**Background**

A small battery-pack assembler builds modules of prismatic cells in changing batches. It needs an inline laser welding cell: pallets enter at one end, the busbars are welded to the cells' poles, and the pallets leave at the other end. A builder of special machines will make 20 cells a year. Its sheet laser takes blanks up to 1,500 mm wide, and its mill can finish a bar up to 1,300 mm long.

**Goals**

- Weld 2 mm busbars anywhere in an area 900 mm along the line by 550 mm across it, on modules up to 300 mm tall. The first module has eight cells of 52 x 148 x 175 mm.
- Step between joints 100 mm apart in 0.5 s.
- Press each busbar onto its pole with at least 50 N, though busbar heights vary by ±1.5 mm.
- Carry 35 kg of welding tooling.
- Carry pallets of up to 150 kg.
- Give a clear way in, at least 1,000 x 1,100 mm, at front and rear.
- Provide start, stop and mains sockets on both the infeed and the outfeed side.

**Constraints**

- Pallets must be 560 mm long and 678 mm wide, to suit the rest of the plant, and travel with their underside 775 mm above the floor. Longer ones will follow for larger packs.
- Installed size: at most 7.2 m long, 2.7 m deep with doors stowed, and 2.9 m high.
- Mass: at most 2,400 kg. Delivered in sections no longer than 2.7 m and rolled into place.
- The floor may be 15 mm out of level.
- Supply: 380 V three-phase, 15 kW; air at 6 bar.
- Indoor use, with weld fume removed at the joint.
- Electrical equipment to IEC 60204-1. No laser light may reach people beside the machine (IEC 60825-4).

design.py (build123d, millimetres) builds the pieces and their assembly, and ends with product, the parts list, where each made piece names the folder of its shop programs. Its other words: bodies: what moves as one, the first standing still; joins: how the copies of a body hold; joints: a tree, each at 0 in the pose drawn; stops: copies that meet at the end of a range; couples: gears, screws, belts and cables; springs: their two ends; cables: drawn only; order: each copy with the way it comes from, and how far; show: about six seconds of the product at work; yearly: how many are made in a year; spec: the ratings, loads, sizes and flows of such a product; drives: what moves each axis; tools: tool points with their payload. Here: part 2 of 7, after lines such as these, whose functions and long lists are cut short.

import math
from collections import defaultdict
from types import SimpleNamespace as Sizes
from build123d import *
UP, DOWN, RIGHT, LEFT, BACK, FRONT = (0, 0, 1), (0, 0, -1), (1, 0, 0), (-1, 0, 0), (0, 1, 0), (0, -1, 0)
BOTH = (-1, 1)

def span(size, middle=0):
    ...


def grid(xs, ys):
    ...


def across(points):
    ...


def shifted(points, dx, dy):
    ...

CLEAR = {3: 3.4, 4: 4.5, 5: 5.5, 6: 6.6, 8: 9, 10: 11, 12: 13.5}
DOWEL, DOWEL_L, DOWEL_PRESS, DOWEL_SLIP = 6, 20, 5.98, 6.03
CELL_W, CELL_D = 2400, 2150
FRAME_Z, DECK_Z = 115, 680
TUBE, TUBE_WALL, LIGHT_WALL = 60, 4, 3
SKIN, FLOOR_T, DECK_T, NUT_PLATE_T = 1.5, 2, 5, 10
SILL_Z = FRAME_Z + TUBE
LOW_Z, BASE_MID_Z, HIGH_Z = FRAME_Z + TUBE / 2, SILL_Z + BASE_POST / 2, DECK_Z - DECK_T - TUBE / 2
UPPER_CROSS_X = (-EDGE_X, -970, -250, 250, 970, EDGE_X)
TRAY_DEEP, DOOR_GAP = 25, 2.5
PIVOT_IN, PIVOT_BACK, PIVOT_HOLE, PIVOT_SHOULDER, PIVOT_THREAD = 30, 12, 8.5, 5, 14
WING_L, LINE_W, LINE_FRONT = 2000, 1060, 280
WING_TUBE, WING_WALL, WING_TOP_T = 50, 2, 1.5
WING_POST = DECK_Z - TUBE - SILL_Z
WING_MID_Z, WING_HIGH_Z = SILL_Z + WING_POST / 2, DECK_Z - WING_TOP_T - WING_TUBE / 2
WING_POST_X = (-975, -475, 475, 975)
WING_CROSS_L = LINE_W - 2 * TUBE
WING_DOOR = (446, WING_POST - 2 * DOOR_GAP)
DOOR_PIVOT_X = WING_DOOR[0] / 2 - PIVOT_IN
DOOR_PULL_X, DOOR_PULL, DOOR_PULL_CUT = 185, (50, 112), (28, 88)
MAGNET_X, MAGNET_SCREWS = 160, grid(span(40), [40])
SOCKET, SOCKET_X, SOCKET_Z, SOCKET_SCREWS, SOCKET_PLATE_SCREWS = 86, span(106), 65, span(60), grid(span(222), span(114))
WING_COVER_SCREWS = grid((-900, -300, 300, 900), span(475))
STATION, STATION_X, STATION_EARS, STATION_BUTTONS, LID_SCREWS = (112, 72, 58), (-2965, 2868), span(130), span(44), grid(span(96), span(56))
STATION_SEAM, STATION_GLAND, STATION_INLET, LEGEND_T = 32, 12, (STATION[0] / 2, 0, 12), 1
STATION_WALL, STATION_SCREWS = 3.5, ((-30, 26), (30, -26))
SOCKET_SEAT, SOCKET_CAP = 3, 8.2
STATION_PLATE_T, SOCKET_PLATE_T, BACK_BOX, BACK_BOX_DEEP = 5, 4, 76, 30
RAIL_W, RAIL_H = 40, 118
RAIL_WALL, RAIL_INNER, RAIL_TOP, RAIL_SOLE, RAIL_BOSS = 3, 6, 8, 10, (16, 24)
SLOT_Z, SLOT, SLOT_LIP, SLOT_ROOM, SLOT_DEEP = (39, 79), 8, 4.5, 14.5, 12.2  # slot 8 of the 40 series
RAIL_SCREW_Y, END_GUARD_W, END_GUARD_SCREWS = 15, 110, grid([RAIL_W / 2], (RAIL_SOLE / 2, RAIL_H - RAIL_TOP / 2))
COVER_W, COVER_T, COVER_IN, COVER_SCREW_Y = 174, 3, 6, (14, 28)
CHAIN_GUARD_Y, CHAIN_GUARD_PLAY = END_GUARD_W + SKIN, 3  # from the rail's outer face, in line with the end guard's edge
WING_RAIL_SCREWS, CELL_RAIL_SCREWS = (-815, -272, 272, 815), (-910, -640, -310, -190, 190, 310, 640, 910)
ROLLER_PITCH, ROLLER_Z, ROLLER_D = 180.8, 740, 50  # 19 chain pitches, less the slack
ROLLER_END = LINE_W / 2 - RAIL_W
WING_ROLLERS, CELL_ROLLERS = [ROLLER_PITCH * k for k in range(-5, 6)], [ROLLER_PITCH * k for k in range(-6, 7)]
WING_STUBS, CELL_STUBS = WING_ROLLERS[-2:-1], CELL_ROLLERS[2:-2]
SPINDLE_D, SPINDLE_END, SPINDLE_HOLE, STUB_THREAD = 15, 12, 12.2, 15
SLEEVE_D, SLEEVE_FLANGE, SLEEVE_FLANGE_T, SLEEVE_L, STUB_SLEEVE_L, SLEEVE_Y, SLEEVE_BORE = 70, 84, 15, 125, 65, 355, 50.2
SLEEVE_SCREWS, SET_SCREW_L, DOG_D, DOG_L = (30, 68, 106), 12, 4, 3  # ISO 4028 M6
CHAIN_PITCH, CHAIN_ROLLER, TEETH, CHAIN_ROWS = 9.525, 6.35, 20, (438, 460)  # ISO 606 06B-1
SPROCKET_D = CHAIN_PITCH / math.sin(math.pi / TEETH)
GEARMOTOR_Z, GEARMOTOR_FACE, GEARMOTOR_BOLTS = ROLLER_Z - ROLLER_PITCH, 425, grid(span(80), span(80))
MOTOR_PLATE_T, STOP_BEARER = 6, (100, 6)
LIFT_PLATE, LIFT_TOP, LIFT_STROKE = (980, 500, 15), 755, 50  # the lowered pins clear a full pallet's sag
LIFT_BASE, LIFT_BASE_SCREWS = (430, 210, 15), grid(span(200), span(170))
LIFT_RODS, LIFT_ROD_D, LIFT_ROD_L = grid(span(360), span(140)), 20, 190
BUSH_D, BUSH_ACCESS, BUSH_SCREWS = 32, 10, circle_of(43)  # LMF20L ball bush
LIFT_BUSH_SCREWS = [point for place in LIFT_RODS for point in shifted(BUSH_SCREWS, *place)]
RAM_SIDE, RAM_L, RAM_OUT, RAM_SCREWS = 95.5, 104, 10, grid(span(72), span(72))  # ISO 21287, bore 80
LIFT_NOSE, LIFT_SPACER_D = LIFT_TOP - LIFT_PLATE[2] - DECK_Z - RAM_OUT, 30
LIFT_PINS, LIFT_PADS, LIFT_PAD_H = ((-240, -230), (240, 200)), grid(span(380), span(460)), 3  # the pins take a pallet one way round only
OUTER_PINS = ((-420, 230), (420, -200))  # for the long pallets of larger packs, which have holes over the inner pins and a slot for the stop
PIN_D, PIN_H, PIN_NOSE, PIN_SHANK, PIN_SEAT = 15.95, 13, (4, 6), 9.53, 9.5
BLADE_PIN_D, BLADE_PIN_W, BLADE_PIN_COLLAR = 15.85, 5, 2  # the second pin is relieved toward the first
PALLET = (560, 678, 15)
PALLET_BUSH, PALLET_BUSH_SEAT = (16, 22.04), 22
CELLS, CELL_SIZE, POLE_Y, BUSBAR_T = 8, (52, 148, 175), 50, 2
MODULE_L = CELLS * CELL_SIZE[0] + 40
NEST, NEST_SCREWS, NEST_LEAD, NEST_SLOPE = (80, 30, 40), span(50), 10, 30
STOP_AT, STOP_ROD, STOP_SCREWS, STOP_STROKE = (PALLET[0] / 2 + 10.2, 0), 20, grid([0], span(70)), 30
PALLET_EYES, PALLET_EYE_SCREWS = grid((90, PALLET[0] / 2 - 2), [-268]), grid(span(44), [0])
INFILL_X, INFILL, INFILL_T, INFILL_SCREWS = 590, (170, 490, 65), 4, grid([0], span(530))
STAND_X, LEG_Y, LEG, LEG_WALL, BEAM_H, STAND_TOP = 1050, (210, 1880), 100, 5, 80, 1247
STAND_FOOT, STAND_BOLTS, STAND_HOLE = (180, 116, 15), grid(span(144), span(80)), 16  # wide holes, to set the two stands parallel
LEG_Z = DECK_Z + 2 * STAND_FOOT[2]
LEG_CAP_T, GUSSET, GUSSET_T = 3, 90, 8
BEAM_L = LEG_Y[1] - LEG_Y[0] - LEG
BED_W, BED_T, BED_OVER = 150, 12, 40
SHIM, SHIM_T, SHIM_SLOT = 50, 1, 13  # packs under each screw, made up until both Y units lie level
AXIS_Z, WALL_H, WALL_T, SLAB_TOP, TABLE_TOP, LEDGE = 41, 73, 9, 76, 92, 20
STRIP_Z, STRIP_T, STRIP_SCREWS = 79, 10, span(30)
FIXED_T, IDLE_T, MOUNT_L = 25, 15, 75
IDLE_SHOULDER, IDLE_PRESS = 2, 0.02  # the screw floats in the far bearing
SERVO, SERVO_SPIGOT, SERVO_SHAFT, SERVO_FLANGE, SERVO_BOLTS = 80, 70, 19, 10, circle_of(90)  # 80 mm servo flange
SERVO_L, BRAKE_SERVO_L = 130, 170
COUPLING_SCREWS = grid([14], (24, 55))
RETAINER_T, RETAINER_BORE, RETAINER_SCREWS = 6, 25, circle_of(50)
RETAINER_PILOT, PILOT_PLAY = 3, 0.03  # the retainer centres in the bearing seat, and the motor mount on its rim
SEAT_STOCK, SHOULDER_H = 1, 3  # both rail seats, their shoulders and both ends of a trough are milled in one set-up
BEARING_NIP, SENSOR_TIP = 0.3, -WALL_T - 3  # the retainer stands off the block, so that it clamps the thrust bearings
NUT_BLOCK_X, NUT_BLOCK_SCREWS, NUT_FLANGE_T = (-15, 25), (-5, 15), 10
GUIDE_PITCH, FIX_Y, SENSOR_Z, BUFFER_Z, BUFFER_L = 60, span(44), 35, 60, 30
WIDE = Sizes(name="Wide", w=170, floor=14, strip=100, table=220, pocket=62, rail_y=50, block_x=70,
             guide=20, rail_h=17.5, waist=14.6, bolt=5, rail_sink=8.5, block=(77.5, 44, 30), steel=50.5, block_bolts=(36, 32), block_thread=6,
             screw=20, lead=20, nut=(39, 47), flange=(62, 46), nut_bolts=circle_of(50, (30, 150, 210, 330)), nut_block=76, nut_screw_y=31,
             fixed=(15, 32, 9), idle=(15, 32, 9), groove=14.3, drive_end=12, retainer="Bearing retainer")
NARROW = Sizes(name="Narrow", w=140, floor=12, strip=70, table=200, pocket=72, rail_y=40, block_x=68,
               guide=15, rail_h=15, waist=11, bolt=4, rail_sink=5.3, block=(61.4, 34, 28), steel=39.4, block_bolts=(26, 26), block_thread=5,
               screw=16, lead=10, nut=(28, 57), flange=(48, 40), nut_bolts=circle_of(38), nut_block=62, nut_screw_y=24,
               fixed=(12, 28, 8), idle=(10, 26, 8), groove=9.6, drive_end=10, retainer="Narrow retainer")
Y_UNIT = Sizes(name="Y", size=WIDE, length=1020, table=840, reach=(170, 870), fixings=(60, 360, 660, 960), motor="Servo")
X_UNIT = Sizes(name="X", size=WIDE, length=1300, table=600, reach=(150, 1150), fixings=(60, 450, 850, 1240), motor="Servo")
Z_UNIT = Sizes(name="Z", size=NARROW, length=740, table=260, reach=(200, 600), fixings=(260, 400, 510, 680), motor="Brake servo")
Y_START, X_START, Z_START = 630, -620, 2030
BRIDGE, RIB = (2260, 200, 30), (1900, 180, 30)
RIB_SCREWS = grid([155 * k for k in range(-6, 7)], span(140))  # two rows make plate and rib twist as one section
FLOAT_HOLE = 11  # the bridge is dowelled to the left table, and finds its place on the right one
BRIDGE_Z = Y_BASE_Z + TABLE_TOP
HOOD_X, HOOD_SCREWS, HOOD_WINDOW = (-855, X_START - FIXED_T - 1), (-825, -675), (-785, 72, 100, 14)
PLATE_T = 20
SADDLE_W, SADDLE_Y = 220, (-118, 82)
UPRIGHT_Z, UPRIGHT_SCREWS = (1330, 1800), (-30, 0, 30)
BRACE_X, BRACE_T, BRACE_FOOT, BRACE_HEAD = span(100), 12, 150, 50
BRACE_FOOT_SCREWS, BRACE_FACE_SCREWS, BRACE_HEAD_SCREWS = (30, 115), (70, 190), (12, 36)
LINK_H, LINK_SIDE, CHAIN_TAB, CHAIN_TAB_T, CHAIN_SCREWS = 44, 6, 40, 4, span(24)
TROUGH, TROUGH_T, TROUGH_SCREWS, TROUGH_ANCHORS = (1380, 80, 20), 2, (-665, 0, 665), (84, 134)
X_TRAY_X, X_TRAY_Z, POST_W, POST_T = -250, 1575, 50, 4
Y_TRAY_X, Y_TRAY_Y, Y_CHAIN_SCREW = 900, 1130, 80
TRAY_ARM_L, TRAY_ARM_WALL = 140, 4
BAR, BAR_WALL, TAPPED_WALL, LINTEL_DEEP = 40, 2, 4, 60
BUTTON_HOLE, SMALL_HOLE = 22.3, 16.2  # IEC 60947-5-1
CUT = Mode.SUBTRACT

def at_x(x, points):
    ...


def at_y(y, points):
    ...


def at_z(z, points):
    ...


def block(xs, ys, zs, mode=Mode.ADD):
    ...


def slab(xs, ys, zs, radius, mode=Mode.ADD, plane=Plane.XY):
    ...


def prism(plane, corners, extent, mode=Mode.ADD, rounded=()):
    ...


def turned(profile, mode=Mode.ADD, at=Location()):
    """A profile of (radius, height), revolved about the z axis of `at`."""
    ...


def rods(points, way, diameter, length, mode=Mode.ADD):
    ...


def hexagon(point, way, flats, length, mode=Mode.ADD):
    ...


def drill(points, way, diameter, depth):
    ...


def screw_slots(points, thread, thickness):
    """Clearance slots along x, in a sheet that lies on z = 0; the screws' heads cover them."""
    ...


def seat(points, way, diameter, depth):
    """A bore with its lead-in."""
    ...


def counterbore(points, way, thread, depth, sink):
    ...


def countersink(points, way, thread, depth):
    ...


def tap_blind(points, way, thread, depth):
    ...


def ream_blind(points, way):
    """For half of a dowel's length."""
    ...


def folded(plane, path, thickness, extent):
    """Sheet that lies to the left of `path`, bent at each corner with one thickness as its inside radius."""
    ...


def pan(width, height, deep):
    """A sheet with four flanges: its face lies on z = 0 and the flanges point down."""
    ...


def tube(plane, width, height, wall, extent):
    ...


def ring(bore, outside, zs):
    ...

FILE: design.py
def make_wing_end_panel():
    with BuildPart() as panel:
        inner, outer = WING_CROSS_L / 2, LINE_W / 2 - WING_TUBE
        low, high = FRAME_Z + (TUBE + WING_TUBE) / 2, DECK_Z - WING_TOP_T - WING_TUBE
        edge = [(inner, low), (inner, SILL_Z), (outer, SILL_Z), (outer, DECK_Z - TUBE), (inner, DECK_Z - TUBE), (inner, high)]
        prism(Plane.YZ, edge + [(-y, z) for y, z in edge[::-1]], span(SKIN))
    return panel.part


def make_wing_rear_cover():
    with BuildPart() as cover:
        slab(span(WING_L - 40), span(WING_POST + 50), (0, SKIN), 5)
        screw_slots(WING_COVER_SCREWS, 4, SKIN)
    return cover.part


def wing_door(side):
    pan(*WING_DOOR, TRAY_DEEP)
    block(span(DOOR_PULL_CUT[0], side * DOOR_PULL_X), span(DOOR_PULL_CUT[1]), (-SKIN, 0), CUT)
    drill([(-side * DOOR_PIVOT_X, -WING_DOOR[1] / 2, -PIVOT_BACK)], BACK, PIVOT_HOLE, WING_DOOR[1])


def make_wing_door():
    with BuildPart() as door:
        wing_door(1)
    return door.part


def make_socket_door():
    with BuildPart() as door:
        wing_door(-1)
        slab(span(2 * SOCKET_X[1] + SOCKET + 6), span(SOCKET + 6, SOCKET_Z), (-SKIN, 0), 2, CUT)
        drill(at_z(0, shifted(SOCKET_PLATE_SCREWS, 0, SOCKET_Z)), DOWN, CLEAR[4], SKIN)
    return door.part


def make_socket_plate():
    with BuildPart() as plate:
        slab(span(240), span(134), (-SOCKET_PLATE_T, 0), 4)
        drill(at_z(0, SOCKET_PLATE_SCREWS), DOWN, 4, SOCKET_PLATE_T)
        for x in SOCKET_X:  # type 86 sockets
            slab(span(46, x), span(56), (-SOCKET_PLATE_T, 0), 1, CUT)
            drill([(x + dx, 0, 0) for dx in SOCKET_SCREWS], DOWN, CLEAR[4], SOCKET_PLATE_T)
    return plate.part


def make_socket_back_box():
    screws = at_z(0, grid(SOCKET_SCREWS, [0]))
    with BuildPart() as box:
        slab(span(BACK_BOX), span(BACK_BOX), (-BACK_BOX_DEEP, 0), 4)
        slab(span(BACK_BOX - 4), span(BACK_BOX - 4), (2 - BACK_BOX_DEEP, 0), 2, CUT)
        rods(screws, DOWN, 9, BACK_BOX_DEEP)
        drill(screws, DOWN, 4, 14)
        for y, d in ((0, 8.2), (-12, 6.2)):  # cord grips
            drill([(0, y, 0)], DOWN, d, BACK_BOX_DEEP)
    return box.part


def make_mains_socket():
    with BuildPart() as socket:
        slab(span(SOCKET), span(SOCKET), (0, 10), 4)
        chamfer(socket.edges().group_by(Axis.Z)[-1], 1.5)
        block(span(44), span(52), (-20, 0))
        block((14, 30), (12, 32), (10, 12))
        with Locations((-16, 20, 10), (0, 20, 10), (-8, -2, 10)):
            Box(5, 9, 12, mode=CUT)
        for side in BOTH:
            with Locations((-8 + side * 11, -22, 10)):
                Box(6, 11, 12, rotation=(0, 0, side * 35), mode=CUT)
        drill([(x, 0, 0) for x in SOCKET_SCREWS], UP, CLEAR[4], SOCKET_SEAT)
        drill([(x, 0, SOCKET_SEAT) for x in SOCKET_SCREWS], UP, SOCKET_CAP, 10)
    return socket.part


def make_socket_cap():
    with BuildPart() as cap:
        rods([(0, 0, 10)], DOWN, SOCKET_CAP + 0.04, 4)
    return cap.part


def make_magnetic_catch():
    with BuildPart() as catch:
        block(span(54), (32, 48), (-4, 0))
        block(span(26), (28, 48), (-20, 0))
        block(span(26), (SKIN, 28), (-20, -8))
        drill(at_z(0, MAGNET_SCREWS), DOWN, CLEAR[4], 4)
    return catch.part


STATION_EAR_Z = DECK_Z + SLOT_Z[1] - ROLLER_Z


def make_station_plate():
    with BuildPart() as plate:
        slab(span(148), span(76), (0, STATION_PLATE_T), 6)
        with BuildSketch():
            with Locations(*grid(STATION_EARS, [STATION_EAR_Z - 15])):
                SlotCenterToCenter(30, CLEAR[6], rotation=90)
        extrude(amount=STATION_PLATE_T, mode=CUT)
        drill(at_z(0, STATION_SCREWS), UP, 4, STATION_PLATE_T)
    return plate.part


def station_room():
    block(span(STATION[0] - 28), span(STATION[1] - 2 * STATION_WALL), (STATION_WALL, STATION[2] - STATION_WALL), CUT)


def make_station_box():
    with BuildPart() as box:
        slab(span(STATION[0]), span(STATION[1]), (0, STATION_SEAM), 8)
        station_room()
        drill(at_z(0, STATION_SCREWS), UP, CLEAR[4], STATION_WALL)
        drill(at_z(STATION_SEAM, LID_SCREWS), DOWN, 4, 15)
        drill([STATION_INLET], LEFT, STATION_GLAND, 14)
    return box.part


def make_station_lid():
    with BuildPart() as lid:
        slab(span(STATION[0]), span(STATION[1]), (STATION_SEAM, STATION[2]), 8)
        fillet(lid.edges().group_by(Axis.Z)[-1], 3)
        station_room()
        drill(at_z(STATION[2], grid(STATION_BUTTONS, [0])), DOWN, BUTTON_HOLE, STATION_WALL)
        counterbore(at_z(STATION[2], LID_SCREWS), DOWN, 4, STATION[2], 3)
    return lid.part


def make_slot_nut():
    with BuildPart() as nut:
        prism(Plane.YZ, [(-6.75, 0), (-6.75, -4), (-4.35, -6.4), (4.35, -6.4), (6.75, -4), (6.75, 0), (3.9, 0), (3.9, 1.2), (-3.9, 1.2), (-3.9, 0)], (-8, 14))
        drill([(0, 0, 2)], DOWN, 6, 10)
    return nut.part


# Conveyor
def conveyor_section():
    """The side rail's extrusion: y from its outer face, z from its foot. The inside is."""
    web, inner = SLOT_DEEP + RAIL_WALL, RAIL_W - RAIL_INNER
    low, high = (span(SLOT_ROOM + 2 * RAIL_WALL, z) for z in SLOT_Z)
    with BuildSketch() as section:
        Polygon((0, 0), (RAIL_W, 0), (RAIL_W, RAIL_H), (3, RAIL_H), (0, RAIL_H - 3), align=None)
        with Locations(*[(0, z) for z in SLOT_Z]):
            Rectangle(2 * SLOT_LIP, SLOT, mode=CUT)
        with Locations(*[((SLOT_LIP + SLOT_DEEP) / 2, z) for z in SLOT_Z]):
            Rectangle(SLOT_DEEP - SLOT_LIP, SLOT_ROOM, mode=CUT)
        for bottom, top in ((RAIL_SOLE, low[0]), (high[1], RAIL_H - RAIL_TOP)):
            with Locations((RAIL_WALL, bottom)):
                Rectangle(inner - RAIL_WALL, top - bottom, align=Align.MIN, mode=CUT)
        Polygon((web, low[0] + RAIL_WALL), (inner, low[0] + RAIL_WALL), (inner, high[1] - RAIL_WALL), (web, high[1] - RAIL_WALL),
                (web, high[0]), (RAIL_WALL, high[0]), (RAIL_WALL, low[1]), (web, low[1]), align=None, mode=CUT)
        with Locations((RAIL_W - RAIL_BOSS[0] / 2, ROLLER_Z - DECK_Z)):
            Rectangle(*RAIL_BOSS)
    return section.sketch


def cover_screws(rollers):
    return [(x + ROLLER_PITCH / 2, COVER_SCREW_Y[k % 2]) for k, x in enumerate(rollers[:-1])]


def conveyor_rail(length, screws, rollers, stubs):
    extrude(Plane.YZ * conveyor_section(), length / 2, both=True)
    drill(at_z(0, grid(screws, [RAIL_SCREW_Y])), UP, 6, RAIL_SOLE)
    drill(at_z(RAIL_H, cover_screws(rollers)), DOWN, 5, RAIL_TOP)
    drill(at_y(RAIL_W, guard_screws(length)), FRONT, 5, RAIL_INNER)
    for x in rollers:
        drill([(x, RAIL_W, ROLLER_Z - DECK_Z)], FRONT, SPINDLE_END if x in stubs else SPINDLE_HOLE, RAIL_BOSS[0])
    for way in (LEFT, RIGHT) if length == WING_L else ():
        tap_blind(at_x(-way[0] * length / 2, END_GUARD_SCREWS), way, 4, 10)


def guard_screws(length):
    return grid(span(length / 2), [100])


def make_wing_side_rail():
    with BuildPart() as rail:
        conveyor_rail(WING_L, WING_RAIL_SCREWS, WING_ROLLERS, WING_STUBS)
    return rail.part


def make_wing_chain_rail():
    with BuildPart() as rail:
        conveyor_rail(WING_L, WING_RAIL_SCREWS, WING_ROLLERS, [-x for x in WING_STUBS])
    return rail.part


def make_cell_side_rail():
    with BuildPart() as rail:
        conveyor_rail(CELL_W, CELL_RAIL_SCREWS, CELL_ROLLERS, CELL_STUBS)
    return rail.part


def rail_cover(length, rollers):
    slab(span(length - 2), (COVER_IN, COVER_IN + COVER_W), (0, COVER_T), 3)
    screw_slots(cover_screws(rollers), 5, COVER_T)


def make_wing_rail_cover():
    with BuildPart() as cover:
        rail_cover(WING_L, WING_ROLLERS)
    return cover.part


def make_cell_rail_cover():
    with BuildPart() as cover:
        rail_cover(CELL_W, CELL_ROLLERS)
    return cover.part


def chain_guard(length, rollers, height):
    """Half of the guard before the chains: a strip that is welded on along z = 0, and notched for half of each roller."""
    with BuildPart() as guard:
        block(span(length - 2), (0, SKIN), (0, height - 0.5))
        drill(at_y(0, grid(rollers, [height])), BACK, ROLLER_D + 2 * CHAIN_GUARD_PLAY, SKIN)
    return guard.part


def make_wing_chain_guard():
    return chain_guard(WING_L, WING_ROLLERS, ROLLER_Z - DECK_Z)


def make_cell_chain_guard():
    return chain_guard(CELL_W, CELL_ROLLERS, ROLLER_Z - DECK_Z)


def make_wing_chain_skirt():
    return chain_guard(WING_L, WING_ROLLERS, DECK_Z + RAIL_H - ROLLER_Z)


def make_cell_chain_skirt():
    return chain_guard(CELL_W, CELL_ROLLERS, DECK_Z + RAIL_H - ROLLER_Z)


def make_rail_end_guard():
    with BuildPart() as guard:
        slab((1, END_GUARD_W), (0, RAIL_H + COVER_T), span(FLOOR_T), 4, plane=Plane.YZ)
        drill(at_x(FLOOR_T / 2, END_GUARD_SCREWS), LEFT, CLEAR[4], FLOOR_T)
    return guard.part


def rail_liner(length, rollers):
    block(span(length - 2), (RAIL_W, RAIL_W + SKIN), (14, RAIL_H - 1))
    drill(at_y(RAIL_W, grid(rollers, [ROLLER_Z - DECK_Z])), BACK, 34, SKIN)
    drill(at_y(RAIL_W, guard_screws(length)), BACK, CLEAR[5], SKIN)


def make_wing_rail_liner():
    with BuildPart() as liner:
        rail_liner(WING_L, WING_ROLLERS)
    return liner.part


def make_cell_rail_liner():
    with BuildPart() as liner:
        rail_liner(CELL_W, CELL_ROLLERS)
    return liner.part


# Rollers run along z, measured from the conveyor's middle toward the rear.
# Their spindles have a sprung end, so that one lifts out alone; drawn plain
# The sleeves slip on, and dog-point screws fix them in holes of the tube; in one piece and with one row of screws
def sprocket(z):
    with BuildSketch(Plane.XY.offset(z)) as teeth:
        Circle(SPROCKET_D / 2 + 1.5)
        with PolarLocations(SPROCKET_D / 2, TEETH):
            Circle(CHAIN_ROLLER / 2 + 0.1, mode=CUT)
    extrude(teeth.sketch, 2.6, both=True)


STUB_START = SLEEVE_Y - STUB_SLEEVE_L


def sleeve_screws(length):
    return [z for z in SLEEVE_SCREWS if z < length]


def roller_shell(start, driven, sleeve):
    bore, outside, end = SPINDLE_D / 2 + 0.05, ROLLER_D / 2, CHAIN_ROWS[0] - 15
    turned([(bore, start), (outside - 1, start), (outside, start + 1), (outside, end), (21, end), (21, ROLLER_END - 10.2), (bore, ROLLER_END - 10.2),
            (bore, end - 20), (outside - 1.5, end - 20), (outside - 1.5, start + 20), (bore, start + 20)])
    dogs = [end * (SLEEVE_Y - z) for end in BOTH for z in sleeve_screws(sleeve)]
    drill([(outside, 0, z) for z in dogs if z > start], LEFT, DOG_D + 0.1, DOG_L)
    for z in CHAIN_ROWS if driven else ():
        sprocket(z)


def make_roller():
    with BuildPart() as roller:
        roller_shell(10.2 - ROLLER_END, True, SLEEVE_L)
    return roller.part


def make_roller_spindle():
    half = [(SPINDLE_D / 2, ROLLER_END - 10), (11, ROLLER_END - 10), (11, ROLLER_END), (SPINDLE_END / 2, ROLLER_END), (SPINDLE_END / 2, ROLLER_END + 9), (5, ROLLER_END + 10), (0, ROLLER_END + 10)]
    with BuildPart() as spindle:
        turned(half + [(r, -z) for r, z in half[::-1]])
    return spindle.part


def make_driven_stub():
    with BuildPart() as stub:
        roller_shell(STUB_START, True, STUB_SLEEVE_L)
    return stub.part


def make_idle_stub():
    with BuildPart() as stub:
        roller_shell(STUB_START, False, STUB_SLEEVE_L)
    return stub.part


def make_stub_spindle():
    with BuildPart() as spindle:
        turned([(0, STUB_START - 4), (12, STUB_START - 4), (12, STUB_START - 0.2), (SPINDLE_D / 2, STUB_START - 0.2), (SPINDLE_D / 2, ROLLER_END - 10), (15, ROLLER_END - 10),
                (15, ROLLER_END), (SPINDLE_END / 2, ROLLER_END), (SPINDLE_END / 2, ROLLER_END + STUB_THREAD), (0, ROLLER_END + STUB_THREAD)])
        hexagon((0, 0, STUB_START - 4), UP, 8, 8, CUT)
    return spindle.part


def sleeve_profile(length):
    """The flange is a cone that reaches under the rail cover, so that a pallet set down aside slides to the middle."""
    return [(SLEEVE_BORE / 2 + 1, 0), (SLEEVE_FLANGE / 2 - 1, 0), (SLEEVE_FLANGE / 2, 1), (SLEEVE_FLANGE / 2, 4), (SLEEVE_D / 2, SLEEVE_FLANGE_T),
            (SLEEVE_D / 2, length - 2), (SLEEVE_D / 2 - 2, length), (SLEEVE_BORE / 2, length), (SLEEVE_BORE / 2, 1)]


def sleeve_body(length):
    turned(sleeve_profile(length), at=Rot(0, 0, 180))
    drill([(SLEEVE_D / 2, 0, z) for z in sleeve_screws(length)], LEFT, 6, SLEEVE_D / 2)


def make_roller_sleeve():
    with BuildPart() as sleeve:
        sleeve_body(SLEEVE_L)
    return sleeve.part


def make_stub_sleeve():
    with BuildPart() as sleeve:
        sleeve_body(STUB_SLEEVE_L)
    return sleeve.part


def make_chain_loop():
    """58 links round two sprockets a roller pitch apart; plates and rollers run together as bands."""
    with BuildPart() as loop:
        for height, extent in ((8.2, (-6, -2.9)), (8.2, (2.9, 6))):
            with BuildSketch(Plane.XY.offset(extent[0])):
                SlotCenterToCenter(ROLLER_PITCH, SPROCKET_D + height)
                SlotCenterToCenter(ROLLER_PITCH, SPROCKET_D - height, mode=CUT)
            extrude(amount=extent[1] - extent[0])
        with BuildSketch():
            SlotCenterToCenter(ROLLER_PITCH, SPROCKET_D + CHAIN_ROLLER)
            SlotCenterToCenter(ROLLER_PITCH, SPROCKET_D + 3.1, mode=CUT)
        extrude(amount=2.9, both=True)
    return loop.part


def make_gearmotor():
    with BuildPart() as motor:
        slab(span(100), span(100), (GEARMOTOR_FACE - 70, GEARMOTOR_FACE), 8)
        rods([(0, 0, GEARMOTOR_FACE - 70)], DOWN, 98, 150)
        block(span(56), (40, 80), (GEARMOTOR_FACE - 170, GEARMOTOR_FACE - 100))
        drill([(0, 0, GEARMOTOR_FACE)], DOWN, 15.1, 40)
        drill(at_z(GEARMOTOR_FACE, GEARMOTOR_BOLTS), DOWN, 8, 16)
    return motor.part


def make_gearmotor_shaft():  # with its keyed sprocket
    with BuildPart() as shaft:
        rods([(0, 0, GEARMOTOR_FACE - 39.9)], UP, 15, 80)
        rods([(0, 0, CHAIN_ROWS[1])], DOWN, 40, 24)
        sprocket(CHAIN_ROWS[1])
    return shaft.part


def motor_plate(x, between, zs):
    """Welded between two cross tubes, with the gearmotor under the roller at `x`."""
    faces = (-GEARMOTOR_FACE - MOTOR_PLATE_T, -GEARMOTOR_FACE)
    with BuildPart() as plate:
        slab(between, zs, faces, 1, plane=Plane.XZ)
        slab(span(88, x), (GEARMOTOR_Z, zs[1]), faces, 1, plane=Plane.XZ)
        slab(span(104, x), span(110, GEARMOTOR_Z), faces, 5, plane=Plane.XZ)
        with BuildSketch(Plane.XZ.offset(faces[0])):
            with Locations((x, GEARMOTOR_Z)):
                Circle(36)
                with Locations(*GEARMOTOR_BOLTS):  # slots to tension the chain
                    SlotCenterToCenter(6, CLEAR[8], rotation=90)
        extrude(amount=MOTOR_PLATE_T, mode=CUT)
    return plate.part


def make_cell_motor_plate():
    return motor_plate(CELL_ROLLERS[0], (UPPER_CROSS_X[0] + TUBE / 2, UPPER_CROSS_X[1] - TUBE / 2), span(TUBE - 16, HIGH_Z))


def make_wing_motor_plate():
    return motor_plate(WING_ROLLERS[0], (WING_POST_X[0] + WING_TUBE / 2, WING_POST_X[1] - WING_TUBE / 2), span(WING_TUBE - 6, WING_HIGH_Z))


# Pallet lift, stops and pallet
def make_lift_base():
    with BuildPart() as base:
        slab(span(LIFT_BASE[0]), span(LIFT_BASE[1]), (0, LIFT_BASE[2]), 5)
        seat([(0, 0, LIFT_BASE[2])], DOWN, 36, LIFT_BASE[2])
        drill(at_z(0, RAM_SCREWS), UP, CLEAR[10], LIFT_BASE[2])
        drill(at_z(0, LIFT_BASE_SCREWS), UP, CLEAR[8], LIFT_BASE[2])
        seat(at_z(LIFT_BASE[2], LIFT_RODS), DOWN, BUSH_D + 1, LIFT_BASE[2])  # the bushes find their rods before they are tightened
        drill(at_z(0, LIFT_BUSH_SCREWS), UP, 5, LIFT_BASE[2])
    return base.part


def make_lift_plate():
    length, width, thickness = LIFT_PLATE
    with BuildPart() as plate:
        slab(span(length), span(width), (-thickness, 0), 10)
        countersink(at_z(0, LIFT_RODS), DOWN, 8, thickness)
        countersink([(0, 0, 0)], DOWN, 12, thickness)
        drill(at_z(0, LIFT_BUSH_SCREWS), DOWN, BUSH_ACCESS, thickness)
        drill(at_z(0, LIFT_PINS + OUTER_PINS), DOWN, PIN_SEAT, thickness)
        drill(at_z(0, LIFT_PADS), DOWN, 6, thickness)
        drill(at_z(0, [STOP_AT]), DOWN, STOP_ROD + 8, thickness)
    return plate.part


def make_lift_rod():
    with BuildPart() as rod:
        rods([(0, 0, 0)], DOWN, LIFT_ROD_D, LIFT_ROD_L)
        tap_blind([(0, 0, 0)], DOWN, 8, 16)
    return rod.part


def make_lift_spacer():
    with BuildPart() as spacer:
        ring(CLEAR[12], LIFT_SPACER_D, (0, LIFT_NOSE))
    return spacer.part


def pin_profile(head):
    return [(0, -14), (PIN_SHANK / 2 - 0.5, -14), (PIN_SHANK / 2, -13), (PIN_SHANK / 2, 0), (head / 2, 0), (head / 2, PIN_H - PIN_NOSE[1]), (head / 2 - PIN_NOSE[0], PIN_H), (0, PIN_H)]


def make_locating_pin():
    with BuildPart() as pin:
        turned(pin_profile(PIN_D))
    return pin.part


def make_blade_pin():
    with BuildPart() as pin:
        turned(pin_profile(BLADE_PIN_D))
        for side in BOTH:
            block(span(PIN_D), (side * BLADE_PIN_W / 2, side * PIN_D), (BLADE_PIN_COLLAR, PIN_H), CUT)
    return pin.part


def make_buffer(height):
    with BuildPart() as buffer:
        turned([(0, -10), (3, -10), (3, 0), (10, 0), (10, height - 2), (8, height), (0, height)])
    return buffer.part


def make_ball_bush():
    with BuildPart() as bush:
        turned([(LIFT_ROD_D / 2 + 0.02, -72), (BUSH_D / 2 - 0.6, -72), (BUSH_D / 2, -71.4), (BUSH_D / 2, 0), (27, 0), (27, 8), (LIFT_ROD_D / 2 + 0.02, 8)])
        counterbore(at_z(8, BUSH_SCREWS), DOWN, 5, 8, 5)
    return bush.part


def make_lift_cylinder():
    with BuildPart() as body:
        slab(span(RAM_SIDE), span(RAM_SIDE), (-RAM_L, 0), 10)
        drill([(0, 0, 0)], DOWN, 20.2, RAM_L - 10)
        drill(at_z(0, RAM_SCREWS), DOWN, 10, 20)
    return body.part


def make_lift_piston_rod():
    with BuildPart() as rod:
        rods([(0, 0, RAM_OUT)], DOWN, 20, RAM_L - 0.1)
        drill([(0, 0, RAM_OUT)], DOWN, 12, 24)
    return rod.part


def make_stop_cylinder():
    with BuildPart() as body:
        slab(span(46), span(86), (0, 8), 6)
        slab(span(46), span(46), (8, 55), 6)
        drill([(0, 0, 55)], DOWN, STOP_ROD + 0.2, 50)
        drill(at_z(0, STOP_SCREWS), UP, CLEAR[6], 8)
    return body.part


def make_stop_plunger():
    with BuildPart() as plunger:
        rods([(0, 0, 5)], UP, STOP_ROD, LIFT_TOP - DECK_Z - 2)
        chamfer(plunger.edges().sort_by(Axis.Z)[-1], 1)
    return plunger.part


def make_infill_plate():
    length, width, height = INFILL
    with BuildPart() as plate:
        half = [(width / 2, height - INFILL_T), (width / 2, 0), (width / 2 + 32, 0)]
        folded(Plane.YZ, [(-y, z) for y, z in half[::-1]] + half, INFILL_T, span(length))
        drill(at_z(0, INFILL_SCREWS), UP, CLEAR[5], INFILL_T)
    return plate.part


def make_pallet_sensor():
    with BuildPart() as sensor:
        slab(span(56), span(18), (0, 4), 3)
        slab(span(30), span(18), (4, 50), 3)
        drill(at_z(50, grid(span(12), [0])), DOWN, 9, 1)
        drill(at_z(0, PALLET_EYE_SCREWS), UP, CLEAR[4], 4)
    return sensor.part


NESTS = [Pos(0, side * (CELL_SIZE[1] + NEST[1] + 1) / 2) for side in BOTH] + [Pos(side * (MODULE_L + NEST[1] + 1) / 2, 0) * Rot(0, 0, 90) for side in BOTH]


def make_pallet_plate():
    with BuildPart() as plate:
        slab(span(PALLET[0]), span(PALLET[1]), (0, PALLET[2]), 25)
        drill(at_z(0, LIFT_PINS), UP, PALLET_BUSH_SEAT, PALLET[2])
        drill([-Vector(PALLET_EYES[0])], UP, PALLET_BUSH_SEAT, PALLET[2])  # the first eye looks through this hole if the pallet comes the wrong way round
        drill([(nest * Pos(x, 0)).position for nest in NESTS for x in NEST_SCREWS], UP, 6, PALLET[2])
    return plate.part


def make_pallet_bush():
    inside, outside, top = PALLET_BUSH[0] / 2, PALLET_BUSH[1] / 2, PALLET[2] - 1
    with BuildPart() as bush:
        turned([(inside + 1, 0), (outside - 0.5, 0), (outside, 1), (outside, top), (inside, top), (inside, 1)])
        with Locations((0, 0, top)):
            with PolarLocations(outside, 24):  # serration
                Box(0.8, 0.8, top, rotation=(0, 0, 45), mode=CUT)
    return bush.part


def make_nest_block():
    with BuildPart() as nest:
        slab(span(NEST[0]), span(NEST[1]), (0, NEST[2]), 4)
        for side in BOTH:  # lead-in
            edge, back = side * NEST[1] / 2, side * NEST_LEAD * math.tan(math.radians(NEST_SLOPE))
            prism(Plane.YZ, [(edge, NEST[2] - NEST_LEAD), (edge, NEST[2]), (edge - back, NEST[2])], span(NEST[0]), CUT)
        counterbore(at_z(NEST[2], grid(NEST_SCREWS, [0])), DOWN, 6, NEST[2], 12)
    return nest.part


CELL_X = [CELL_SIZE[0] * (k - (CELLS - 1) / 2) for k in range(CELLS)]


def make_battery_module():
    thick, wide, high = CELL_SIZE
    with BuildPart() as module:
        block(span(MODULE_L), span(wide - 4), (0, high - 12))
        for x in CELL_X:
            block(span(thick - 2, x), span(wide), (0, high - 3))
        rods(at_z(high - 3, grid(CELL_X, span(2 * POLE_Y))), UP, 20, 3)
        for k in range(CELLS - 1):
            block((CELL_X[k] - 18, CELL_X[k + 1] + 18), span(32, POLE_Y * (1 if k % 2 else -1)), (high, high + BUSBAR_T))
    return module.part


# Gantry stands
def stand_plate(hole):
    slab(span(STAND_FOOT[0]), span(STAND_FOOT[1]), (0, STAND_FOOT[2]), 8)
    drill(at_z(0, STAND_BOLTS), UP, hole, STAND_FOOT[2])


def make_deck_pad():
    with BuildPart() as pad:
        stand_plate(12)
    return pad.part


def make_stand_foot():
    with BuildPart() as foot:
        stand_plate(STAND_HOLE)
        drill([(0, 0, 0)], UP, 30, STAND_FOOT[2])
    return foot.part


def make_stand_leg():
    with BuildPart() as leg:
        tube(Plane.XY, LEG, LEG, LEG_WALL, (0, STAND_TOP - LEG_CAP_T - LEG_Z))
    return leg.part


def make_stand_cap():
    with BuildPart() as cap:
        slab(span(LEG - 4), span(LEG - 4), (-LEG_CAP_T, 0), 4)
    return cap.part


def make_stand_beam():
    with BuildPart() as beam:
        tube(Plane.ZX, BEAM_H, LEG, LEG_WALL, span(BEAM_L))
    return beam.part


def make_stand_gusset():
    with BuildPart() as gusset:
        prism(Plane.YZ, [(10, 0), (GUSSET, 0), (GUSSET, -8), (8, -GUSSET), (0, -GUSSET), (0, -10)], span(GUSSET_T))
    return gusset.part


def make_stand_bed():  # the mill is too short to face it after welding, so the trough is shimmed on it
    with BuildPart() as bed:
        block((-BED_OVER, Y_UNIT.length + BED_OVER), span(BED_W), (-BED_T, 0))
        drill(at_z(0, grid(Y_UNIT.fixings, FIX_Y)), DOWN, 6, BED_T)
    return bed.part


def make_bed_shim():
    with BuildPart() as shim:
        with BuildSketch():
            with Locations((0, 5)):
                RectangleRounded(SHIM, SHIM, 3)
            with Locations((0, -SHIM / 2)):
                SlotCenterToCenter(SHIM, SHIM_SLOT, rotation=90, mode=CUT)
        extrude(amount=SHIM_T)
    return shim.part

def make_tray_arm():
    with BuildPart() as arm:
        tube(Plane.YZ, BAR, BAR, TRAY_ARM_WALL, (-TRAY_ARM_L, 0))
        drill([(Y_TRAY_X - STAND_X + LEG / 2, 0, BAR / 2)], DOWN, 4, TRAY_ARM_WALL)
    return arm.part


# Linear units
def rail_holes(unit):
    count = (unit.length - 30) // GUIDE_PITCH + 1
    return [unit.length / 2 + GUIDE_PITCH * (k - (count - 1) / 2) for k in range(count)]


def end_screws(size):
    return grid(span(size.w - WALL_T), [62]) + grid(span(2 * size.rail_y + 32), [size.floor / 2])


def end_dowels(size):
    return grid(span(2 * size.rail_y + 12), [size.floor / 2])


def rail_seat(size):
    """From its inner edge to the shoulder that the rail lies against."""
    return size.rail_y - size.guide / 2 - 2, size.rail_y + size.guide / 2


def strip_screws(unit):
    return grid((-FIXED_T / 2, unit.length + IDLE_T / 2), STRIP_SCREWS)


def sensor_places(unit):
    """Both limits and the home: each senses the steel of the outer guide block."""
    edge = unit.size.block_x + unit.size.steel / 2 + 5
    return [round(x) for x in (unit.reach[0] - edge, unit.reach[1] + edge - 30, unit.reach[1] + edge)]


def guide_blocks(size):
    return grid(span(2 * size.block_x), span(2 * size.rail_y))


def block_screws(size):
    return [p for place in guide_blocks(size) for p in shifted(grid(*map(span, size.block_bolts)), *place)]


def table_width(size):
    return size.w - 2 * WALL_T - 4


def table_bolts(size):
    return grid(span(2 * size.block_x), span(table_width(size) - LEDGE))


def table_dowels(size):
    return grid([0], span(table_width(size) - LEDGE))


def nut_block_top(size):
    return AXIS_Z + size.flange[1] / 2 + 1


def block_seat(size):
    return size.floor + size.block[2] + 26 - size.block_thread


def trough_outline(size):
    """As extruded."""
    edge, shoulder, ledge = size.w / 2, rail_seat(size)[1] - SEAT_STOCK, size.floor + SHOULDER_H
    grooves = [p for z in (10, 20) for p in ((edge, z), (edge - 1.5, z), (edge - 1.5, z + 4), (edge, z + 4))]
    half = [(edge, 0), *grooves, (edge, WALL_H - 2), (edge - 2, WALL_H), (edge - WALL_T, WALL_H), (edge - WALL_T, ledge), (shoulder, ledge), (shoulder, size.floor + SEAT_STOCK)]
    return half + [(-y, z) for y, z in half[::-1]]


def trough(unit):
    size = unit.size
    with BuildPart() as body:
        prism(Plane.YZ, trough_outline(size), (0, unit.length))
        for side in BOTH:
            block((0, unit.length), [side * y for y in rail_seat(size)], (size.floor, size.floor + SHOULDER_H), CUT)
        drill(at_z(size.floor, grid(rail_holes(unit), span(2 * size.rail_y))), DOWN, size.bolt, size.floor)
        countersink(at_z(size.floor + SEAT_STOCK, grid(unit.fixings, FIX_Y)), DOWN, 6, size.floor + SEAT_STOCK)
        for x, way in ((0, RIGHT), (unit.length, LEFT)):
            tap_blind(at_x(x, end_screws(size)), way, 5, 12)
            ream_blind(at_x(x, end_dowels(size)), way)
        drill(at_y(size.w / 2, grid(sensor_places(unit), [SENSOR_Z])), FRONT, 8, WALL_T)
    return body.part


def cover_strip(unit):
    with BuildPart() as strip:
        block((-FIXED_T, unit.length + IDLE_T), span(unit.size.strip), (STRIP_Z, STRIP_Z + STRIP_T))
        countersink(at_z(STRIP_Z + STRIP_T, strip_screws(unit)), DOWN, 4, STRIP_T)
    return strip.part


def table(size):
    under, width = size.floor + size.block[2], table_width(size)
    with BuildPart() as body:
        slab(span(size.table), span(width), (under, TABLE_TOP), 2)
        block(span(size.table), span(width - 2 * LEDGE), (SLAB_TOP, TABLE_TOP), CUT)  # room for the cover strip
        block(span(size.pocket), span(width), (under, nut_block_top(size)), CUT)
        block(span(size.table), span(size.screw + 6), (under, AXIS_Z + size.screw / 2 + 3), CUT)
        counterbore(at_z(TABLE_TOP, block_screws(size)), DOWN, size.bolt, TABLE_TOP, TABLE_TOP - block_seat(size))
        counterbore(at_z(SLAB_TOP, grid(NUT_BLOCK_SCREWS, span(2 * size.nut_screw_y))), DOWN, 6, SLAB_TOP, SLAB_TOP - nut_block_top(size) - 5.5)
        tap_blind(at_z(TABLE_TOP, table_bolts(size)), DOWN, 8, 18)
        drill(at_z(TABLE_TOP, table_dowels(size)), DOWN, DOWEL_PRESS, TABLE_TOP)
    return body.part


def nut_block(size):
    with BuildPart() as body:
        slab(span(size.nut_block), (AXIS_Z - size.flange[1] / 2, nut_block_top(size)), NUT_BLOCK_X, 1, plane=Plane.YZ)
        seat([(NUT_BLOCK_X[0], 0, AXIS_Z)], RIGHT, size.nut[0], 50)
        tap_blind(at_x(NUT_BLOCK_X[0], shifted(size.nut_bolts, 0, AXIS_Z)), RIGHT, 5, 12)
        tap_blind(at_z(nut_block_top(size), grid(NUT_BLOCK_SCREWS, span(2 * size.nut_screw_y))), DOWN, 6, 12)
    return body.part


def end_plate(size, extent):
    edge = size.w / 2
    prism(Plane.YZ, [(-edge, 0), (edge, 0), (edge, WALL_H), (edge - 6, STRIP_Z), (6 - edge, STRIP_Z), (-edge, WALL_H)], extent)
    drill(at_x(extent[0], end_screws(size)), RIGHT, CLEAR[5], FIXED_T)
    drill(at_x(extent[0], end_dowels(size)), RIGHT, DOWEL_SLIP, FIXED_T)
    drill([(extent[0], size.rail_y + 5, BUFFER_Z)], RIGHT, 6, FIXED_T)
    tap_blind(at_z(STRIP_Z, grid([sum(extent) / 2], STRIP_SCREWS)), DOWN, 4, 8)


def bearing_block(size):
    _, outside, width = size.fixed
    with BuildPart() as body:
        end_plate(size, (-FIXED_T, 0))
        seat([(-FIXED_T, 0, AXIS_Z)], RIGHT, outside, RETAINER_PILOT + 2 * width - BEARING_NIP)
        drill([(-FIXED_T, 0, AXIS_Z)], RIGHT, outside - 5, FIXED_T)
        drill(at_x(-FIXED_T, shifted(SERVO_BOLTS, 0, AXIS_Z)), RIGHT, 6, FIXED_T)
        tap_blind(at_x(-FIXED_T, shifted(RETAINER_SCREWS, 0, AXIS_Z)), RIGHT, 4, 11)
    return body.part


def idle_plate(size):
    with BuildPart() as body:
        end_plate(size, (0, IDLE_T))
        drill([(IDLE_T, 0, AXIS_Z)], LEFT, size.idle[1] - 4, IDLE_T)
        seat([(IDLE_T, 0, AXIS_Z)], LEFT, size.idle[1] - IDLE_PRESS, IDLE_T - IDLE_SHOULDER)
    return body.part


def make_y_trough():
    return trough(Y_UNIT)


def make_x_trough():
    return trough(X_UNIT)


def make_z_trough():
    return trough(Z_UNIT)


def make_y_cover_strip():
    return cover_strip(Y_UNIT)


def make_x_cover_strip():
    return cover_strip(X_UNIT)


def make_z_cover_strip():
    return cover_strip(Z_UNIT)


def make_wide_table():
    return table(WIDE)


def make_narrow_table():
    return table(NARROW)


def make_wide_nut_block():
    return nut_block(WIDE)


def make_narrow_nut_block():
    return nut_block(NARROW)


def make_wide_bearing_block():
    return bearing_block(WIDE)


def make_narrow_bearing_block():
    return bearing_block(NARROW)


def make_wide_end_plate():
    return idle_plate(WIDE)


def make_narrow_end_plate():
    return idle_plate(NARROW)


# Round parts of a unit run along z, from the bearing block's outer face toward the motor
def make_motor_mount():
    with BuildPart() as mount:
        slab(span(SERVO), span(SERVO), (0, MOUNT_L), 4)
        seat([(0, 0, MOUNT_L)], DOWN, SERVO_SPIGOT, MOUNT_L)
        drill(at_z(0, SERVO_BOLTS), UP, 8, MOUNT_L)
        drill([(SERVO / 2, *COUPLING_SCREWS[1])], LEFT, 12, 14)  # way for the coupling's key
    return mount.part


def retainer_profile(size):
    inside, pilot, rim = RETAINER_BORE / 2, (size.fixed[1] - PILOT_PLAY) / 2, (SERVO_SPIGOT - PILOT_PLAY) / 2
    return [(inside, -RETAINER_PILOT), (pilot - 0.3, -RETAINER_PILOT), (pilot, 0.3 - RETAINER_PILOT), (pilot, 0), (rim, 0), (rim, RETAINER_T - 1), (rim - 1, RETAINER_T), (inside, RETAINER_T)]


def retainer(size):
    with BuildPart() as body:
        turned(retainer_profile(size))
        drill(at_z(0, RETAINER_SCREWS), UP, CLEAR[4], RETAINER_T)
    return body.part


def make_bearing_retainer():
    return retainer(WIDE)


def make_narrow_retainer():
    return retainer(NARROW)


def servo_sockets(length):
    """Power, encoder and, on the longer motor, brake."""
    return [length - back for back in ((50, 15, 85) if length == BRAKE_SERVO_L else (50, 15))]


def make_servo(length):
    with BuildPart() as motor:
        slab(span(SERVO), span(SERVO), (0, length - 30), 5)
        for x, y in SERVO_BOLTS:
            block(span(18, 1.1 * x), span(18, 1.1 * y), (SERVO_FLANGE, length), CUT)
        rods([(0, 0, length - 30)], UP, 70, 30)  # encoder
        rods([(0, 0, 0)], DOWN, SERVO_SPIGOT - 0.04, 3)
        for z in servo_sockets(length):
            block((30, 54), span(22), span(20, z))
        drill(at_z(0, SERVO_BOLTS), UP, CLEAR[6], SERVO_FLANGE)
        drill([(0, 0, -3)], UP, SERVO_SHAFT + 0.1, 95)
        drill([(0, 0, 14.9)], UP, 41, 60.2)
    return motor.part


def make_servo_rotor():
    with BuildPart() as rotor:
        turned([(0, -35), (SERVO_SHAFT / 2 - 0.5, -35), (SERVO_SHAFT / 2, -34.5), (SERVO_SHAFT / 2, 15), (20, 15), (20, 75), (SERVO_SHAFT / 2, 75), (SERVO_SHAFT / 2, 90), (0, 90)])
    return rotor.part


def make_coupling(size):
    with BuildPart() as coupling:
        turned([(size.drive_end / 2, 15), (20, 15), (20, 34), (17, 34), (17, 44), (20, 44), (20, 65), (SERVO_SHAFT / 2, 65), (SERVO_SHAFT / 2, 38), (size.drive_end / 2, 38)])
        for y, z in COUPLING_SCREWS:
            block(span(1), (0, 20), span(21, z), CUT)
            drill([(0, y, z)], LEFT, 4, 20)
            drill([(0, y, z)], RIGHT, CLEAR[4], 20)
            drill([(4, y, z)], RIGHT, 7.5, 20)
    return coupling.part


def make_lock_nut(size):
    bore = size.fixed[0] / 2
    with BuildPart() as nut:
        turned([(bore, 0), (bore + 2.5, 0), (bore + 2.5, 10), (bore, 10)])
        hexagon((0, 0, 10), UP, 2 * bore + 7, 6)
        drill([(0, 0, 0)], UP, 2 * bore, 16)
    return nut.part


def make_ball_screw(unit):
    size = unit.size
    shoulder, far = BEARING_NIP - RETAINER_PILOT - 2 * size.fixed[2], -FIXED_T - unit.length - IDLE_SHOULDER
    clip, end = far - size.idle[2], size.idle[0] / 2
    with BuildPart() as screw:
        turned([(0, 35), (size.drive_end / 2 - 0.5, 35), (size.drive_end / 2, 34.5), (size.drive_end / 2, 14), (size.fixed[0] / 2, 14), (size.fixed[0] / 2, shoulder), (size.screw / 2, shoulder),
                (size.screw / 2, far + 1), (end, far + 1), (end, clip), (size.groove / 2, clip), (size.groove / 2, clip - 1.1), (end, clip - 1.1), (end, clip - 3.5), (end - 0.5, clip - 4), (0, clip - 4)])
    return screw.part


def make_ball_nut(size):
    face = NUT_BLOCK_X[0] - NUT_FLANGE_T
    with BuildPart() as nut:
        rods([(face, 0, AXIS_Z)], RIGHT, size.flange[0], NUT_FLANGE_T)
        block(span(100), span(100), span(size.flange[1], AXIS_Z), Mode.INTERSECT)
        rods([(face, 0, AXIS_Z)], RIGHT, size.nut[0] - 0.04, size.nut[1])
        drill([(face, 0, AXIS_Z)], RIGHT, size.screw, size.nut[1])
        drill(at_x(face, shifted(size.nut_bolts, 0, AXIS_Z)), RIGHT, CLEAR[5], NUT_FLANGE_T)
    return nut.part


def make_inner_ring(bore, outside, width):
    with BuildPart() as inner:
        ring(bore, bore + 0.32 * (outside - bore), (0, width))
    return inner.part


def make_outer_ring(bore, outside, width):
    land = outside / 2 - 0.16 * (outside - bore)
    seal = bore / 2 + 0.16 * (outside - bore) + 0.05
    with BuildPart() as outer:
        turned([(land, 0), (outside / 2, 0), (outside / 2, width), (land, width), (land, width - 0.3), (seal, width - 0.3), (seal, 0.3), (land, 0.3)])
    return outer.part


def make_circlip(size):
    with BuildPart() as clip:
        ring(size.groove, size.groove + 4, (0, 1))
        block(span(2), (0, size.groove), (0, 1), CUT)
    return clip.part


def rail_outline(size, play=0):
    edge, waist, high = size.guide / 2 + play, size.waist / 2 + play, size.rail_h
    half = [(edge, 0), (edge, 0.45 * high), (waist, 0.58 * high), (waist, 0.68 * high), (edge, 0.8 * high), (edge, high + play)]
    return half + [(-y, z) for y, z in half[::-1]]


def make_guide_rail(unit):
    size = unit.size
    with BuildPart() as rail:
        prism(Plane.YZ, rail_outline(size), (5, unit.length - 5))
        counterbore(at_z(size.rail_h, grid(rail_holes(unit), [0])), DOWN, size.bolt, size.rail_h, size.rail_sink)
    return rail.part


def make_guide_block(size):
    length, width, height = size.block
    with BuildPart() as carriage:
        block(span(size.steel), span(width), (4.5, height))
        block(span(length), span(width - 1.5), (4.5, height - 1.5))
        prism(Plane.YZ, rail_outline(size, 0.05), span(length), CUT)
        drill(at_z(height, grid(*map(span, size.block_bolts))), DOWN, size.bolt, size.block_thread)
    return carriage.part


def make_proximity_sensor():
    with BuildPart() as sensor:
        rods([(0, 0, SENSOR_TIP)], UP, 8, 30)
        hexagon((0, 0, 0), UP, 13, 4)
    return sensor.part


# Bridge and saddle
TRAY_POSTS = [X_TRAY_X + x for x in TROUGH_SCREWS]


def make_bridge_plate():
    length, width, thickness = BRIDGE
    with BuildPart() as plate:
        block(span(length), span(width), (0, thickness))
        for side, hole in zip(BOTH, (CLEAR[8], FLOAT_HOLE)):
            drill(at_z(thickness, shifted(across(table_bolts(WIDE)), side * STAND_X, 0)), DOWN, hole, thickness)
        drill(at_z(0, shifted(across(table_dowels(WIDE)), -STAND_X, 0)), UP, DOWEL_SLIP, thickness)
        tap_blind(at_z(thickness, shifted(grid(X_UNIT.fixings, FIX_Y), X_START, 0)), DOWN, 6, 14)
        countersink(at_z(thickness, RIB_SCREWS), DOWN, 8, thickness)
        tap_blind(at_z(thickness, shifted(grid(CHAIN_SCREWS, [Y_CHAIN_SCREW]), Y_TRAY_X, 0)), DOWN, 5, 10)
        tap_blind(at_y(width / 2, grid([*HOOD_SCREWS, *[x + dx for x in TRAY_POSTS for dx in CHAIN_SCREWS]], [thickness / 2])), FRONT, 5, 12)
    return plate.part


def make_bridge_rib():
    with BuildPart() as rib:
        block(span(RIB[0]), span(RIB[1]), (-RIB[2], 0))
        tap_blind(at_z(0, RIB_SCREWS), DOWN, 8, 18)
    return rib.part


def make_motor_hood():
    x, z, length, height = HOOD_WINDOW
    front, rear, top = -WIDE.w / 2 - FLOOR_T, BRIDGE[1] / 2 + FLOOR_T, STRIP_Z + STRIP_T + 3
    with BuildPart() as hood:
        folded(Plane.YZ, [(rear, 2 - BRIDGE[2]), (rear, top), (front, top), (front, 1)], FLOOR_T, HOOD_X)
        block(span(length, x), (front, 0), span(height, z), CUT)
        block(span(90, x - 15), (0, rear), span(40, AXIS_Z), CUT)  # cable way
        drill(at_y(rear, grid(HOOD_SCREWS, [-BRIDGE[2] / 2])), FRONT, CLEAR[5], FLOOR_T)
    return hood.part


def make_tray_post():
    top = X_TRAY_Z - BRIDGE_Z
    with BuildPart() as post:
        folded(Plane.YZ, [(TROUGH[1] - 10, top), (0, top), (0, 2)], POST_T, span(POST_W))
        drill(at_y(0, grid(CHAIN_SCREWS, [BRIDGE[2] / 2])), BACK, CLEAR[5], POST_T)
        drill([(0, TROUGH[1] / 2, top)], DOWN, 4, POST_T)
    return post.part


def make_chain_tray():
    length, width, height = TROUGH
    with BuildPart() as tray:
        block(span(length), span(width), (0, height))
        block(span(length), span(width - 2 * TROUGH_T), (TROUGH_T, height), CUT)
        drill(at_z(0, grid(TROUGH_SCREWS, [0])), UP, CLEAR[4], TROUGH_T)
        drill(at_z(0, grid(TROUGH_ANCHORS, CHAIN_SCREWS)), UP, CLEAR[5], TROUGH_T)
    return tray.part


def chain_pins(chain):
    """From the fixed end, round the bend at -x, to the moving end on top."""
    bend = [(-chain.radius * math.sin(math.pi * k / chain.bend), -chain.radius * math.cos(math.pi * k / chain.bend)) for k in range(chain.bend + 1)]
    return [(chain.pitch * k, -chain.radius) for k in range(chain.fixed, 0, -1)] + bend + [(chain.pitch * k, chain.radius) for k in range(1, chain.moving + 1)]


def chain_reach(chain):
    return chain.moving * chain.pitch + CHAIN_TAB


def make_energy_chain(chain):
    pins, inner = chain_pins(chain), chain.width / 2 - LINK_SIDE
    links = [Pos((a[0] + b[0]) / 2, (a[1] + b[1]) / 2) * Rot(0, 0, math.degrees(math.atan2(b[1] - a[1], b[0] - a[0]))) for a, b in zip(pins, pins[1:])]
    under = chain.radius - LINK_H / 2
    with BuildPart() as carrier:
        for first, thickness, height in ((0, LINK_SIDE, LINK_H), (1, LINK_SIDE - 2, LINK_H - 1)):
            with BuildSketch(Plane.XZ.offset(inner)):
                with Locations(*links[first::2]):
                    SlotCenterToCenter(chain.pitch - 4, height)
            extrude(amount=thickness)
        drill(at_y(-chain.width / 2, pins), BACK, 14, 1.5)
        mirror(about=Plane.XZ)
        with BuildSketch(Plane.XZ):
            with Locations(*links):
                with GridLocations(0, LINK_H - 11, 1, 2):
                    Rectangle(14, 3)
        extrude(amount=inner, both=True)
        block((pins[-1][0] - 8, chain_reach(chain) + 10), span(2 * inner + 4), (under, under + CHAIN_TAB_T))
        drill(at_z(under, grid([chain_reach(chain)], CHAIN_SCREWS)), UP, CLEAR[5], CHAIN_TAB_T)
    return carrier.part


def make_chain_anchor(chain):
    """The fixed end's bracket, with a comb that the lines are tied to."""
    width = chain.width - 2 * LINK_SIDE - 0.4
    with BuildPart() as anchor:
        block((-CHAIN_TAB - 4, 30), span(width), (0, CHAIN_TAB_T))
        with Locations((30, 0)):
            with GridLocations(0, 8, 1, int(width // 8) - 1):
                Box(28, 3, 2 * CHAIN_TAB_T, mode=CUT)
        drill(at_z(0, grid([0], CHAIN_SCREWS)), UP, 5, CHAIN_TAB_T)
    return anchor.part


def make_saddle_plate():
    with BuildPart() as plate:
        slab(span(SADDLE_W), SADDLE_Y, (0, PLATE_T), 4)
        counterbore(at_z(PLATE_T, table_bolts(WIDE)), DOWN, 8, PLATE_T, 9)
        drill(at_z(0, table_dowels(WIDE)), UP, DOWEL_SLIP, PLATE_T)
        counterbore(at_z(0, shifted(grid(BRACE_X, BRACE_FOOT_SCREWS), 0, SADDLE_Y[0])), UP, 6, PLATE_T, 7)
        tap_blind(at_y(SADDLE_Y[0], grid(UPRIGHT_SCREWS, [PLATE_T / 2])), BACK, 8, 16)
    return plate.part
